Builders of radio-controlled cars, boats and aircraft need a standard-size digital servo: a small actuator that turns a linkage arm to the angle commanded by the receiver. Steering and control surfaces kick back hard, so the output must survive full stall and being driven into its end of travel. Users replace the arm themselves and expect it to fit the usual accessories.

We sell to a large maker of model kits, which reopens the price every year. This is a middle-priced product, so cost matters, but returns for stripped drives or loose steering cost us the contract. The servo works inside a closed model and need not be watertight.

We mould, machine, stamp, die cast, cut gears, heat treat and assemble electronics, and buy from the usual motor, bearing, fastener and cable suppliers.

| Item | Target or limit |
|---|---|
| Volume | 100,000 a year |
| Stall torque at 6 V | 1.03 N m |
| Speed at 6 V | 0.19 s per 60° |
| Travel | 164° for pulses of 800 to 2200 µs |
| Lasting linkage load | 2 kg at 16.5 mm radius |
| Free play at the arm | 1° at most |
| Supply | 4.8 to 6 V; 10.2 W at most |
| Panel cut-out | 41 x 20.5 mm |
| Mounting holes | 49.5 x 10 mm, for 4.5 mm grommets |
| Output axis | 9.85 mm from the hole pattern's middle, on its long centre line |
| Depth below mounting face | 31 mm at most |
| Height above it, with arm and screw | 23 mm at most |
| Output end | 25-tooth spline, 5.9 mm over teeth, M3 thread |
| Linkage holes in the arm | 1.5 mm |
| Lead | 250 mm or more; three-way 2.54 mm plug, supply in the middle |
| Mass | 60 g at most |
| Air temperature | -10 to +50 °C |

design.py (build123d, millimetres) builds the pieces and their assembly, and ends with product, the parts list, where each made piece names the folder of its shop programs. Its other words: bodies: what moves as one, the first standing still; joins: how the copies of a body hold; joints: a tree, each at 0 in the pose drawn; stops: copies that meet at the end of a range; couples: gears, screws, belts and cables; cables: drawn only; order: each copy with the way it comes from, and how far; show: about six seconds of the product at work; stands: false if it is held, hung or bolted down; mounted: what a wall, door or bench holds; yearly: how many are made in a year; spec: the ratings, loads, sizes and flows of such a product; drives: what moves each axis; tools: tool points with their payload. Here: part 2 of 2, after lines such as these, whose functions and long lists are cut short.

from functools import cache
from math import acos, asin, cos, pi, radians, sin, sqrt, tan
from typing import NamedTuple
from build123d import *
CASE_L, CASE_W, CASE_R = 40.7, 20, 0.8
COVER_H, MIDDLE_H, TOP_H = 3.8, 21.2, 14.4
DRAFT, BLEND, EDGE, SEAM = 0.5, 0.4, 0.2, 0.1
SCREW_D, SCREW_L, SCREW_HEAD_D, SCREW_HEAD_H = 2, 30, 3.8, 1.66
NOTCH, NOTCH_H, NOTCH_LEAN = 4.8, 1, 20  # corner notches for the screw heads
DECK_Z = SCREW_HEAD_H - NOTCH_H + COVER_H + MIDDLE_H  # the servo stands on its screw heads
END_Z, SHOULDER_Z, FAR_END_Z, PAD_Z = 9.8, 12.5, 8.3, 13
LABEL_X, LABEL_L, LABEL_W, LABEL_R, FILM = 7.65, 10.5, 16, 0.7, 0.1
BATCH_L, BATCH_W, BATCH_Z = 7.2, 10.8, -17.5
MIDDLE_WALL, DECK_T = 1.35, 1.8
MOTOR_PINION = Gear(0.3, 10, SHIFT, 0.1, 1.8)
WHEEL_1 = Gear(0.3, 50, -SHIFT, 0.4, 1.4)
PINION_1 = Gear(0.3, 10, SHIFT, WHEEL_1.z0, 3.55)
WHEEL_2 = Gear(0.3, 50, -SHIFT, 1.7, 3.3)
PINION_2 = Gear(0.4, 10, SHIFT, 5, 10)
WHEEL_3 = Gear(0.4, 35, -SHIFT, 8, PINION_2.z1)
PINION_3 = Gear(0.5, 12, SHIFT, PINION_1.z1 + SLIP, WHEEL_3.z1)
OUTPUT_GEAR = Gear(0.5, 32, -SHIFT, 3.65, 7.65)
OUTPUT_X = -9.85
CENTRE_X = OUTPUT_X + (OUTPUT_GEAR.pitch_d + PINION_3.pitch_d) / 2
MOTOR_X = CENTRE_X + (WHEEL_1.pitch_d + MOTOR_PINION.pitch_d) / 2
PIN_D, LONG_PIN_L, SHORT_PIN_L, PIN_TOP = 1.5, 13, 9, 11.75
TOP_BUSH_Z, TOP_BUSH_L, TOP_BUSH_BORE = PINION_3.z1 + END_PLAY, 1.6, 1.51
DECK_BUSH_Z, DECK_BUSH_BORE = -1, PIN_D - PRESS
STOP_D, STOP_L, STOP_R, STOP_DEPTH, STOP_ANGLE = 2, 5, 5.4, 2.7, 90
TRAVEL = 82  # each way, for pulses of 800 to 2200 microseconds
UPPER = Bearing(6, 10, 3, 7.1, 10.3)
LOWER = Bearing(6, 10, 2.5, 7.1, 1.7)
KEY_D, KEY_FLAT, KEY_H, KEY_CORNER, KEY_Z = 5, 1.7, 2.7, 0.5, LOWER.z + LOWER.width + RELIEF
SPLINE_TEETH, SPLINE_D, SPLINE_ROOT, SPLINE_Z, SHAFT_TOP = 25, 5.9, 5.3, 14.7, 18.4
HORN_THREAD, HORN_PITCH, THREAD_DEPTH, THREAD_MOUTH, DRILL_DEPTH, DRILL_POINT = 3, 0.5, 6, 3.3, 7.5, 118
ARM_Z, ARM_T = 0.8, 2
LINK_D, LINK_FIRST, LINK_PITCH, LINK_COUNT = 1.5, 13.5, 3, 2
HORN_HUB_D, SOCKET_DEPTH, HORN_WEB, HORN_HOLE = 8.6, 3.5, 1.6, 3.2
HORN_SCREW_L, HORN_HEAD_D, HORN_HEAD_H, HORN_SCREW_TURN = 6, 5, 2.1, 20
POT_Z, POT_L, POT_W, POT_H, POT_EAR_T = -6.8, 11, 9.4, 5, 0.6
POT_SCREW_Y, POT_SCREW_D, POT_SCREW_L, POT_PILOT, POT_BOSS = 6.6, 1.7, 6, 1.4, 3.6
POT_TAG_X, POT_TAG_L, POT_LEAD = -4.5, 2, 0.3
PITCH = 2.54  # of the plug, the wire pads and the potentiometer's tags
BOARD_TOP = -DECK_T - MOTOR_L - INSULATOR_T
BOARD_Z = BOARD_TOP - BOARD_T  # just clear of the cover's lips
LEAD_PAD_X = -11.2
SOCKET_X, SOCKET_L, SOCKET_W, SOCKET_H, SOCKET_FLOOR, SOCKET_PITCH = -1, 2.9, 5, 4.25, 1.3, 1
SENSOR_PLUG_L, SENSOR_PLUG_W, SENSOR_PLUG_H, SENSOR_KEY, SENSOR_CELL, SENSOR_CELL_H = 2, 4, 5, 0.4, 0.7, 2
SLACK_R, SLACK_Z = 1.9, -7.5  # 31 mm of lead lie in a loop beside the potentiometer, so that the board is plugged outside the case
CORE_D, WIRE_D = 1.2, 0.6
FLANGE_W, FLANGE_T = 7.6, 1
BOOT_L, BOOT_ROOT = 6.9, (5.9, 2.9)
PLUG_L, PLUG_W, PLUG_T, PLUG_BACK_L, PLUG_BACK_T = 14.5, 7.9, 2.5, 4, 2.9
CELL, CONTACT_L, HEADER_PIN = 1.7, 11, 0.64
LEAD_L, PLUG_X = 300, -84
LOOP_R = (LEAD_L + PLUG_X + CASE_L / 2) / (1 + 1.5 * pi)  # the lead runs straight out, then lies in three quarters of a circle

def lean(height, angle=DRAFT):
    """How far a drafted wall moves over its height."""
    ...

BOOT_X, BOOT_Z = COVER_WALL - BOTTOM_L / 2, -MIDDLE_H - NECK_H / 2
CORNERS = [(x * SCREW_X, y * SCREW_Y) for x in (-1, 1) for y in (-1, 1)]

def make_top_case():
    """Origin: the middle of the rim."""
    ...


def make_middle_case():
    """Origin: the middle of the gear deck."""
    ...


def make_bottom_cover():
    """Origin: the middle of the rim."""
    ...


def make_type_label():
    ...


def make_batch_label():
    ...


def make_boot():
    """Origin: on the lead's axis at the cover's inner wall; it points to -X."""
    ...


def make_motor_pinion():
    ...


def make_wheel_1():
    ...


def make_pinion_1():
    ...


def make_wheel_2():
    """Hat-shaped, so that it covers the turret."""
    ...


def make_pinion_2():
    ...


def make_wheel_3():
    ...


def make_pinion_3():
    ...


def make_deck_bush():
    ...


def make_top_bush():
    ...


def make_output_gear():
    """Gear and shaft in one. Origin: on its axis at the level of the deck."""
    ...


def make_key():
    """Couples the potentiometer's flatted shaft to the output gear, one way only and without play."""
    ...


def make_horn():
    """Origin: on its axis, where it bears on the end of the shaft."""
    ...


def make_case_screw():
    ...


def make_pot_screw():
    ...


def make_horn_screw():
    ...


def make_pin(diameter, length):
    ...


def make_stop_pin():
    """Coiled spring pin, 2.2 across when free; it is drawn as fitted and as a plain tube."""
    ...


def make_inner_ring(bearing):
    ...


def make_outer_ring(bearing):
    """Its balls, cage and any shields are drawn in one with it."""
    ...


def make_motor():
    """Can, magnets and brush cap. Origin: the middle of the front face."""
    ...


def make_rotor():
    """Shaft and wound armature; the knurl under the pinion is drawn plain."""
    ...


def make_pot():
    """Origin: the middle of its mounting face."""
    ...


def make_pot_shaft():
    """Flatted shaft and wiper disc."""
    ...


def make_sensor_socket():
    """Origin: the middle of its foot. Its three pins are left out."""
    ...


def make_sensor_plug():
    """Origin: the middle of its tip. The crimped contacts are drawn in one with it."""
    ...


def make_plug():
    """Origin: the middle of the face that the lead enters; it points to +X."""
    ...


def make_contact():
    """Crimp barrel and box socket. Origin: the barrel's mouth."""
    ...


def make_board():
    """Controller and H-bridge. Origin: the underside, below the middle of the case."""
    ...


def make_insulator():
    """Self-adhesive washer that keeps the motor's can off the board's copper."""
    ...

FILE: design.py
# ---------------------------------------------------------------- Assembly
def at(x, z, turn=0, y=0):
    """A place above the deck, turned about its own upright axis."""
    return Location((x, y, DECK_Z + z), (0, 0, turn))


def meshed(turn, gear, mate, toward):
    """The turn of a mate that lies in the direction toward from a gear, so that their teeth mesh."""
    return toward + 180 + 180 / mate.teeth - (turn - toward) * gear.teeth / mate.teeth


TURN_3 = meshed(0, OUTPUT_GEAR, PINION_3, 0)
TURN_2 = meshed(TURN_3, WHEEL_3, PINION_2, 0)
TURN_1 = meshed(TURN_2, WHEEL_2, PINION_1, 180)
TURN_MOTOR = meshed(TURN_1, WHEEL_1, MOTOR_PINION, 0)
UPSIDE_DOWN = Rotation(180, 0, 0)
PLUG_PLACE = Location((PLUG_X, -LOOP_R, PLUG_BACK_T / 2), (0, 0, 90))
CONTACT_X = PLUG_L - 1 - CONTACT_L

if __name__ == "__main__":
    case_screw, pot_screw, contact = make_case_screw(), make_pot_screw(), make_contact()
    assembly = Compound(children=[
        at(0, 0) * make_middle_case(),  # Middle case-1
        at(0, 0) * make_top_case(),  # Top case-1
        at(0, -MIDDLE_H) * make_bottom_cover(),  # Bottom cover-1
        *[at(x, NOTCH_H - COVER_H - MIDDLE_H, y=y) * UPSIDE_DOWN * case_screw for x, y in CORNERS],  # Case screw
        at(LABEL_X, PAD_Z - FILM) * make_type_label(),  # Type label-1
        at(CASE_L / 2 + lean(BATCH_Z), BATCH_Z) * Rotation(0, 90 + DRAFT, 0) * make_batch_label(),  # Batch label-1
        at(MOTOR_X, -DECK_T) * make_motor(),  # Motor-1
        at(MOTOR_X, -DECK_T) * make_rotor(),  # Motor rotor-1
        at(MOTOR_X, MOTOR_PINION.z0, TURN_MOTOR) * make_motor_pinion(),  # Motor pinion-1
        at(MOTOR_X, BOARD_TOP) * make_insulator(),  # Motor insulator-1
        at(CENTRE_X, DECK_BUSH_Z) * make_deck_bush(),  # Deck bush-1
        *[at(x, TOP_BUSH_Z) * make_top_bush() for x in (CENTRE_X, MOTOR_X)],  # Top bush
        at(CENTRE_X, PIN_TOP - LONG_PIN_L) * make_pin(PIN_D, LONG_PIN_L),  # Centre pin-1
        at(MOTOR_X, PIN_TOP - SHORT_PIN_L) * make_pin(PIN_D, SHORT_PIN_L),  # Short pin-1
        at(CENTRE_X, WHEEL_1.z0, TURN_1) * make_wheel_1(),  # First wheel-1
        at(CENTRE_X, PINION_1.z0, TURN_1) * make_pinion_1(),  # First pinion-1
        at(MOTOR_X, WHEEL_2.z0, TURN_2) * make_wheel_2(),  # Second wheel-1
        at(MOTOR_X, PINION_2.z0, TURN_2) * make_pinion_2(),  # Second pinion-1
        at(CENTRE_X, WHEEL_3.z0, TURN_3) * make_wheel_3(),  # Third wheel-1
        at(CENTRE_X, PINION_3.z0, TURN_3) * make_pinion_3(),  # Third pinion-1
        at(OUTPUT_X, 0) * make_output_gear(),  # Output gear-1
        at(OUTPUT_X - STOP_R, OUTPUT_GEAR.z1 - STOP_DEPTH) * make_stop_pin(),  # Stop pin-1
        at(OUTPUT_X, UPPER.z) * make_inner_ring(UPPER),  # Upper bearing inner ring-1
        at(OUTPUT_X, UPPER.z) * make_outer_ring(UPPER),  # Upper bearing outer ring-1
        at(OUTPUT_X, LOWER.z) * make_inner_ring(LOWER),  # Lower bearing inner ring-1
        at(OUTPUT_X, LOWER.z) * make_outer_ring(LOWER),  # Lower bearing outer ring-1
        at(OUTPUT_X, KEY_Z) * make_key(),  # Potentiometer key-1
        at(OUTPUT_X, POT_Z) * make_pot(),  # Potentiometer-1
        at(OUTPUT_X, POT_Z) * make_pot_shaft(),  # Potentiometer shaft-1
        *[at(OUTPUT_X, POT_Z - POT_EAR_T, y=side * POT_SCREW_Y) * UPSIDE_DOWN * pot_screw for side in (-1, 1)],  # Potentiometer screw
        at(0, BOARD_Z) * make_board(),  # Board-1
        at(SOCKET_X, BOARD_TOP) * make_sensor_socket(),  # Sensor socket-1
        at(SOCKET_X, BOARD_TOP + SOCKET_FLOOR) * make_sensor_plug(),  # Sensor plug-1
        at(BOOT_X, BOOT_Z) * make_boot(),  # Boot-1
        PLUG_PLACE * make_plug(),  # Plug-1
        *[PLUG_PLACE * Location((CONTACT_X, k * PITCH, 0)) * contact for k in (-1, 0, 1)],  # Plug contact
        at(OUTPUT_X, SHAFT_TOP) * make_horn(),  # Horn-1
        at(OUTPUT_X, SHAFT_TOP + HORN_WEB, HORN_SCREW_TURN) * make_horn_screw(),  # Horn screw-1
    ])


def frame(x, y, z, way):
    return ["frame", [x, y, z], list(way)]


def lead_core(k, colour):
    """One core of the 300 mm lead, from its pad through the boot to its contact; k counts across the ribbon."""
    y, z, floor = k * CORE_D, DECK_Z + BOOT_Z, CORE_D / 2
    centre, r = PLUG_X - LOOP_R, LOOP_R + y
    loop = [frame(centre - r * sin(a), r * cos(a) - LOOP_R, floor, (-cos(a), -sin(a), 0)) for a in map(radians, range(0, 270, 45))]
    return {"d": CORE_D, "finish": colour + " plastic", "through": [
        frame(LEAD_PAD_X, k * PITCH, DECK_Z + BOARD_Z, (-1, 0, -1)),
        frame(BOOT_X + FLANGE_T, y, z, (-1, 0, 0)),
        frame(BOOT_X - BOOT_L, y, z, (-1, 0, 0)),
        frame(-50, y - 0.8, floor + 0.2, (-1, 0, 0)),
        frame(-72, y + 1.4, floor, (-1, 0.1, 0)),
        *loop,
        frame(PLUG_X + y - 0.8, -LOOP_R - 8, PLUG_BACK_T / 2, (0.2, 1, 0)),
        frame(PLUG_X + k * PITCH, -LOOP_R, PLUG_BACK_T / 2, (0, 1, 0)),
        frame(PLUG_X + k * PITCH, CONTACT_X + CONTACT_L / 4 - LOOP_R, PLUG_BACK_T / 2, (0, 1, 0)),
    ]}


def pot_wire(k, colour):
    """One wire from its tag, under the potentiometer, up beside it and down into the plug; k counts across the lead."""
    tag_x, tag_z = OUTPUT_X + POT_TAG_X, DECK_Z + POT_Z - POT_H - POT_TAG_L
    up_x, turn_z, y = OUTPUT_X + POT_L / 2 + WIRE_D, DECK_Z + SLACK_Z, k * SOCKET_PITCH
    plug_z = DECK_Z + BOARD_TOP + SOCKET_FLOOR + SENSOR_PLUG_H
    return {"d": WIRE_D, "finish": colour + " plastic", "through": [
        frame(tag_x, k * PITCH, tag_z, (0, 0, -1)),
        frame(tag_x + SLACK_R, k * PITCH, tag_z - SLACK_R, (1, 0, 0)),
        frame(up_x - SLACK_R, y, tag_z - SLACK_R, (1, 0, 0)),
        frame(up_x, y, tag_z, (0, 0, 1)),
        frame(up_x, y, turn_z, (0, 0, 1)),
        frame(up_x + SLACK_R, y, turn_z + SLACK_R, (1, 0, 0)),
        frame(up_x + 2 * SLACK_R, y, turn_z, (0, 0, -1)),
        frame(SOCKET_X, y, plug_z, (0, 0, -1)),
        frame(SOCKET_X, y, plug_z - SENSOR_CELL_H, (0, 0, -1)),
    ]}


def hinge(name, body, x, **more):
    return {"name": name, "type": "hinge", "on": "frame", "moves": body, "at": [x, 0, DECK_Z], "axis": [0, 0, 1], **more}


def mesh(follows, drive, gear, mate, copies):
    return {"follows": follows, "drive": drive, "ratio": -mate.teeth / gear.teeth, "between": copies}


def put(*copies, way=1, travel=25):
    return {"put": list(copies), "from": [0, 0, way], "travel": travel}


OUTER_HOLE = [OUTPUT_X + LINK_FIRST + (LINK_COUNT - 1) * LINK_PITCH, 0, DECK_Z + SHAFT_TOP + ARM_Z + ARM_T]
CASE = {"material": "PA6-GF30", "finish": "#2e3032 plastic"}
PINION = {"material": "alloy steel 42CrMo4", "finish": "blackened steel"}
MOTOR = "brushed DC motor 17 x 17.8, 6 V, 12700 rpm, 7.35 mN m and 1.9 A at stall, knurled 1.5 mm shaft, locating hole, plastic brush cap"
POT = "potentiometer 5 kilohm, 220 deg track, 11 mm, flatted 3 mm shaft"
PLUG = "servo plug, 3 crimp sockets at 2.54 mm, 3 A"
UPPER_NAME, LOWER_NAME = "ball bearing MR106ZZ 6x10x3", "ball bearing MR106 6x10x2.5, open"

product = {
    "name": "Standard digital servo",
    "yearly": 100000,
    "pieces": {
        "Top case": {"folder": "top_case", **CASE},
        "Middle case": {"folder": "middle_case", **CASE},
        "Bottom cover": {"folder": "bottom_cover", **CASE},
        "Horn": {"folder": "horn", **CASE},
        "Potentiometer key": {"folder": "key", "material": "PA6", "finish": "white plastic"},
        "Boot": {"folder": "boot", "material": "TPE", "finish": "black rubber"},
        "Type label": {"folder": "type_label", "material": "PET", "finish": "#f0962d plastic"},
        "Batch label": {"folder": "batch_label", "material": "PET", "finish": "white plastic"},
        "Motor insulator": {"folder": "motor_insulator", "material": "PET", "finish": "white plastic"},
        "Deck bush": {"folder": "deck_bush", "material": "brass C360", "finish": "brass"},
        "Top bush": {"folder": "top_bush", "material": "brass C360", "finish": "brass"},
        "Motor pinion": {"folder": "motor_pinion", "material": "brass C360", "finish": "brass"},
        "First wheel": {"folder": "first_wheel", "material": "brass C360", "finish": "brass"},
        "Second wheel": {"folder": "second_wheel", "material": "brass C360", "finish": "brass"},
        "Third wheel": {"folder": "third_wheel", **PINION},
        "First pinion": {"folder": "first_pinion", **PINION},
        "Second pinion": {"folder": "second_pinion", **PINION},
        "Third pinion": {"folder": "third_pinion", **PINION},
        "Output gear": {"folder": "output_gear", "material": "alloy steel 42CrMo4", "finish": "nickel",
                        "threads": [{"male": False, "d": HORN_THREAD, "pitch": HORN_PITCH, "from": [0, 0, SHAFT_TOP], "to": [0, 0, SHAFT_TOP - THREAD_DEPTH]}]},
        "Board": {"folder": "board", "material": "FR4", "finish": "green plastic"},
        "Case screw": {"bought": f"TAPPING {SCREW_D}x{SCREW_L}", "finish": "zinc steel"},
        "Potentiometer screw": {"bought": f"TAPPING {POT_SCREW_D}x{POT_SCREW_L}", "finish": "zinc steel"},
        "Horn screw": {"bought": f"pan head screw M{HORN_THREAD}x{HORN_SCREW_L}, small head, cross recess, locking patch", "material": "steel", "finish": "blackened steel", "grams": 0.5,
                       "threads": [{"male": True, "d": HORN_THREAD, "pitch": HORN_PITCH, "from": [0, 0, 0], "to": [0, 0, -HORN_SCREW_L]}]},
        "Centre pin": {"bought": f"hardened ground pin {PIN_D} h6 x {LONG_PIN_L}", "material": "bearing steel 100Cr6", "finish": "steel", "grams": 0.18},
        "Short pin": {"bought": f"hardened ground pin {PIN_D} h6 x {SHORT_PIN_L}", "material": "bearing steel 100Cr6", "finish": "steel", "grams": 0.12},
        "Stop pin": {"bought": f"coiled spring pin ISO 8748 {STOP_D}x{STOP_L}, heavy duty", "material": "spring steel", "finish": "steel", "grams": 0.09},
        "Upper bearing inner ring": {"bought": UPPER_NAME, "material": "bearing steel 100Cr6", "finish": "steel", "grams": 0.2},
        "Upper bearing outer ring": {"bought": UPPER_NAME, "material": "bearing steel 100Cr6", "finish": "steel", "grams": 0.5},
        "Lower bearing inner ring": {"bought": LOWER_NAME, "material": "bearing steel 100Cr6", "finish": "steel", "grams": 0.17},
        "Lower bearing outer ring": {"bought": LOWER_NAME, "material": "bearing steel 100Cr6", "finish": "steel", "grams": 0.38},
        "Motor": {"bought": MOTOR, "material": "steel", "finish": "zinc steel", "grams": 8.5},
        "Motor rotor": {"bought": MOTOR, "material": "steel", "finish": "copper", "grams": 4.5},
        "Potentiometer": {"bought": POT, "material": "PBT-GF30", "finish": "black plastic", "grams": 0.9},
        "Potentiometer shaft": {"bought": POT, "material": "brass", "finish": "brass", "grams": 0.6},
        "Sensor socket": {"bought": "socket JST BM03B-SRSS-TB, 3 pins at 1 mm, 1 A", "material": "PA6", "finish": "white plastic", "grams": 0.08},
        "Sensor plug": {"bought": "plug JST SHR-03V-S-B, 3 crimp contacts at 1 mm, 1 A", "material": "PA6", "finish": "white plastic", "grams": 0.05},
        "Plug": {"bought": PLUG, "material": "PA6", "finish": "black plastic", "grams": 0.25},
        "Plug contact": {"bought": PLUG, "material": "phosphor bronze", "finish": "gold", "grams": 0.08},
    },
    "bodies": {
        "frame": ["Middle case-1"],
        "output": ["Output gear-1", "Stop pin-1", "Upper bearing inner ring-1", "Lower bearing outer ring-1", "Potentiometer key-1", "Potentiometer shaft-1", "Horn-1", "Horn screw-1"],
        "gear 3": ["Third wheel-1", "Third pinion-1"],
        "gear 2": ["Second wheel-1", "Second pinion-1"],
        "gear 1": ["First wheel-1", "First pinion-1"],
        "rotor": ["Motor rotor-1", "Motor pinion-1"],
    },
    "joins": [
        ["Motor pinion-1", "Motor rotor-1", "press"],
        ["First wheel-1", "First pinion-1", "press"],
        ["Second wheel-1", "Second pinion-1", "press"],
        ["Third wheel-1", "Third pinion-1", "press"],
        ["Stop pin-1", "Output gear-1", "press"],
        ["Centre pin-1", "Deck bush-1", "press"],
        # The presses in nylon are light and only take out play; shoulders, gears or the horn's screw shut these in.
        ["Upper bearing outer ring-1", "Top case-1", "press"],
        ["Lower bearing inner ring-1", "Middle case-1", "press"],
        ["Deck bush-1", "Middle case-1", "press"],
        ["Top bush-1", "Top case-1", "press"],
        ["Top bush-2", "Top case-1", "press"],
        ["Short pin-1", "Middle case-1", "press"],
        ["Potentiometer key-1", "Output gear-1", "press"],
        ["Potentiometer key-1", "Potentiometer shaft-1", "press"],
        ["Horn-1", "Output gear-1", "press"],
        ["Motor-1", "Middle case-1", "glue"],
        ["Motor insulator-1", "Motor-1", "glue"],
        ["Board-1", "Motor-1", "solder"],
        ["Sensor socket-1", "Board-1", "solder"],
        ["Sensor plug-1", "Sensor socket-1", "press"],
        ["Type label-1", "Top case-1", "glue"],
        ["Batch label-1", "Middle case-1", "glue"],
    ],
    "joints": [
        hinge("output", "output", OUTPUT_X, range=[-TRAVEL, TRAVEL]),
        hinge("gear 3", "gear 3", CENTRE_X),
        hinge("gear 2", "gear 2", MOTOR_X),
        hinge("gear 1", "gear 1", CENTRE_X),
        hinge("rotor", "rotor", MOTOR_X),
    ],
    "stops": [{"joint": "output", "at": side * STOP_ANGLE, "between": ["Stop pin-1", "Top case-1"]} for side in (-1, 1)],
    # Teeth and pins run in lithium grease, which is not drawn
    "couples": [
        mesh("gear 3", "output", PINION_3, OUTPUT_GEAR, ["Third pinion-1", "Output gear-1"]),
        mesh("gear 2", "gear 3", PINION_2, WHEEL_3, ["Second pinion-1", "Third wheel-1"]),
        mesh("gear 1", "gear 2", PINION_1, WHEEL_2, ["First pinion-1", "Second wheel-1"]),
        mesh("rotor", "gear 1", MOTOR_PINION, WHEEL_1, ["Motor pinion-1", "First wheel-1"]),
    ],
    # At the 1.76 A that the bridge passes, 6.8 mN m x 233 x 0.9 a mesh = 1.03 N m at stall, a third of it for good.
    # 12700 rpm / 233 is 327 deg/s before friction.
    "drives": [{"joint": "output", "by": ["Motor-1", "Motor rotor-1"], "rated": 0.34, "peak": 1.03, "speed": 316, "brake": False}],
    "tools": [{"on": "Horn-1", "at": OUTER_HOLE, "payload_kg": 2}],
    # Supply: 4.8 to 6 V from the receiver, 1.76 A at stall, by the red and brown cores (0.2 mm2) and 3 A contacts to J1.
    # Logic rail: 3.3 V, 6 mA, from regulator U2, for controller U1 and the potentiometer.
    # Motor: interlocked H-bridge Q1 to Q4 (drive, short-circuit braking, coast) on tracks of 1.1 mm or more; its two tags are soldered into the board at M1.
    # Potentiometer: three wires and the sensor plug to J2, the wiper to U1's converter. Command: the orange core, through R1 to U1.
    # There is no holding brake and no stop button: the torque goes with the supply.
    "cables": [
        lead_core(-1, "#4a3530"), lead_core(0, "#d8303c"), lead_core(1, "#f09660"),
        pot_wire(-1, "red"), pot_wire(0, "white"), pot_wire(1, "black"),
    ],
    "order": [
        put("Middle case-1"),
        put("Deck bush-1"),
        put("Centre pin-1", "Short pin-1"),
        put("Potentiometer-1", "Potentiometer shaft-1", way=-1, travel=35),
        put("Potentiometer screw-1", "Potentiometer screw-2", way=-1),
        {"group": "motor", "steps": [put("Motor-1", "Motor rotor-1"), put("Motor pinion-1", travel=5), put("Motor insulator-1", way=-1, travel=5)]},
        put("@motor", way=-1, travel=30),
        {"group": "board", "steps": [put("Board-1"), put("Sensor socket-1", travel=10), put("Sensor plug-1", travel=10)]},
        put("@board", way=-1),
        put("Boot-1", way=-1),
        {"group": "gear 1", "steps": [put("First pinion-1"), put("First wheel-1", way=-1, travel=5)]},
        put("@gear 1"),
        put("Lower bearing inner ring-1", "Lower bearing outer ring-1"),
        {"group": "output", "steps": [put("Output gear-1"), put("Stop pin-1"), put("Potentiometer key-1", way=-1)]},
        put("@output"),
        {"group": "gear 2", "steps": [put("Second wheel-1"), put("Second pinion-1", travel=5)]},
        put("@gear 2"),
        {"group": "gear 3", "steps": [put("Third pinion-1"), put("Third wheel-1", travel=5)]},
        put("@gear 3"),
        {"group": "top", "steps": [put("Top case-1"), put("Upper bearing inner ring-1", "Upper bearing outer ring-1", way=-1), put("Top bush-1", "Top bush-2", way=-1)]},
        put("@top"),
        put("Bottom cover-1", way=-1),
        put(*[f"Case screw-{k + 1}" for k in range(len(CORNERS))], way=-1, travel=35),
        put("Type label-1"),
        {"put": ["Batch label-1"], "from": [1, 0, 0], "travel": 10},
        put("Horn-1"),
        put("Horn screw-1"),
        put("Plug-1", "Plug contact-1", "Plug contact-2", "Plug contact-3"),
    ],
    "show": [
        {"move": {"output": 60}, "seconds": 1},
        {"move": {"output": -60}, "seconds": 1.4},
        {"move": {"output": TRAVEL}, "seconds": 1.3},
        {"move": {"output": -TRAVEL}, "seconds": 1.5},
        {"move": {"output": 0}, "seconds": 0.8},
    ],
    "stands": False,
    "mounted": ["Top case-1"],
    "spec": {"grams": 49, "volts": 6, "watts": 10.2,
             "loads": [{"joint": "output", "newton_metres": 1.03}, {"on": "Horn-1", "newtons": 62, "way": [0, 1, 0], "at": OUTER_HOLE}],
             "work": [{"drive": "rotor", "by": "motor", "out": "output", "travel": 2 * TRAVEL, "newtons": 1030, "rated": 7.35}]},
}
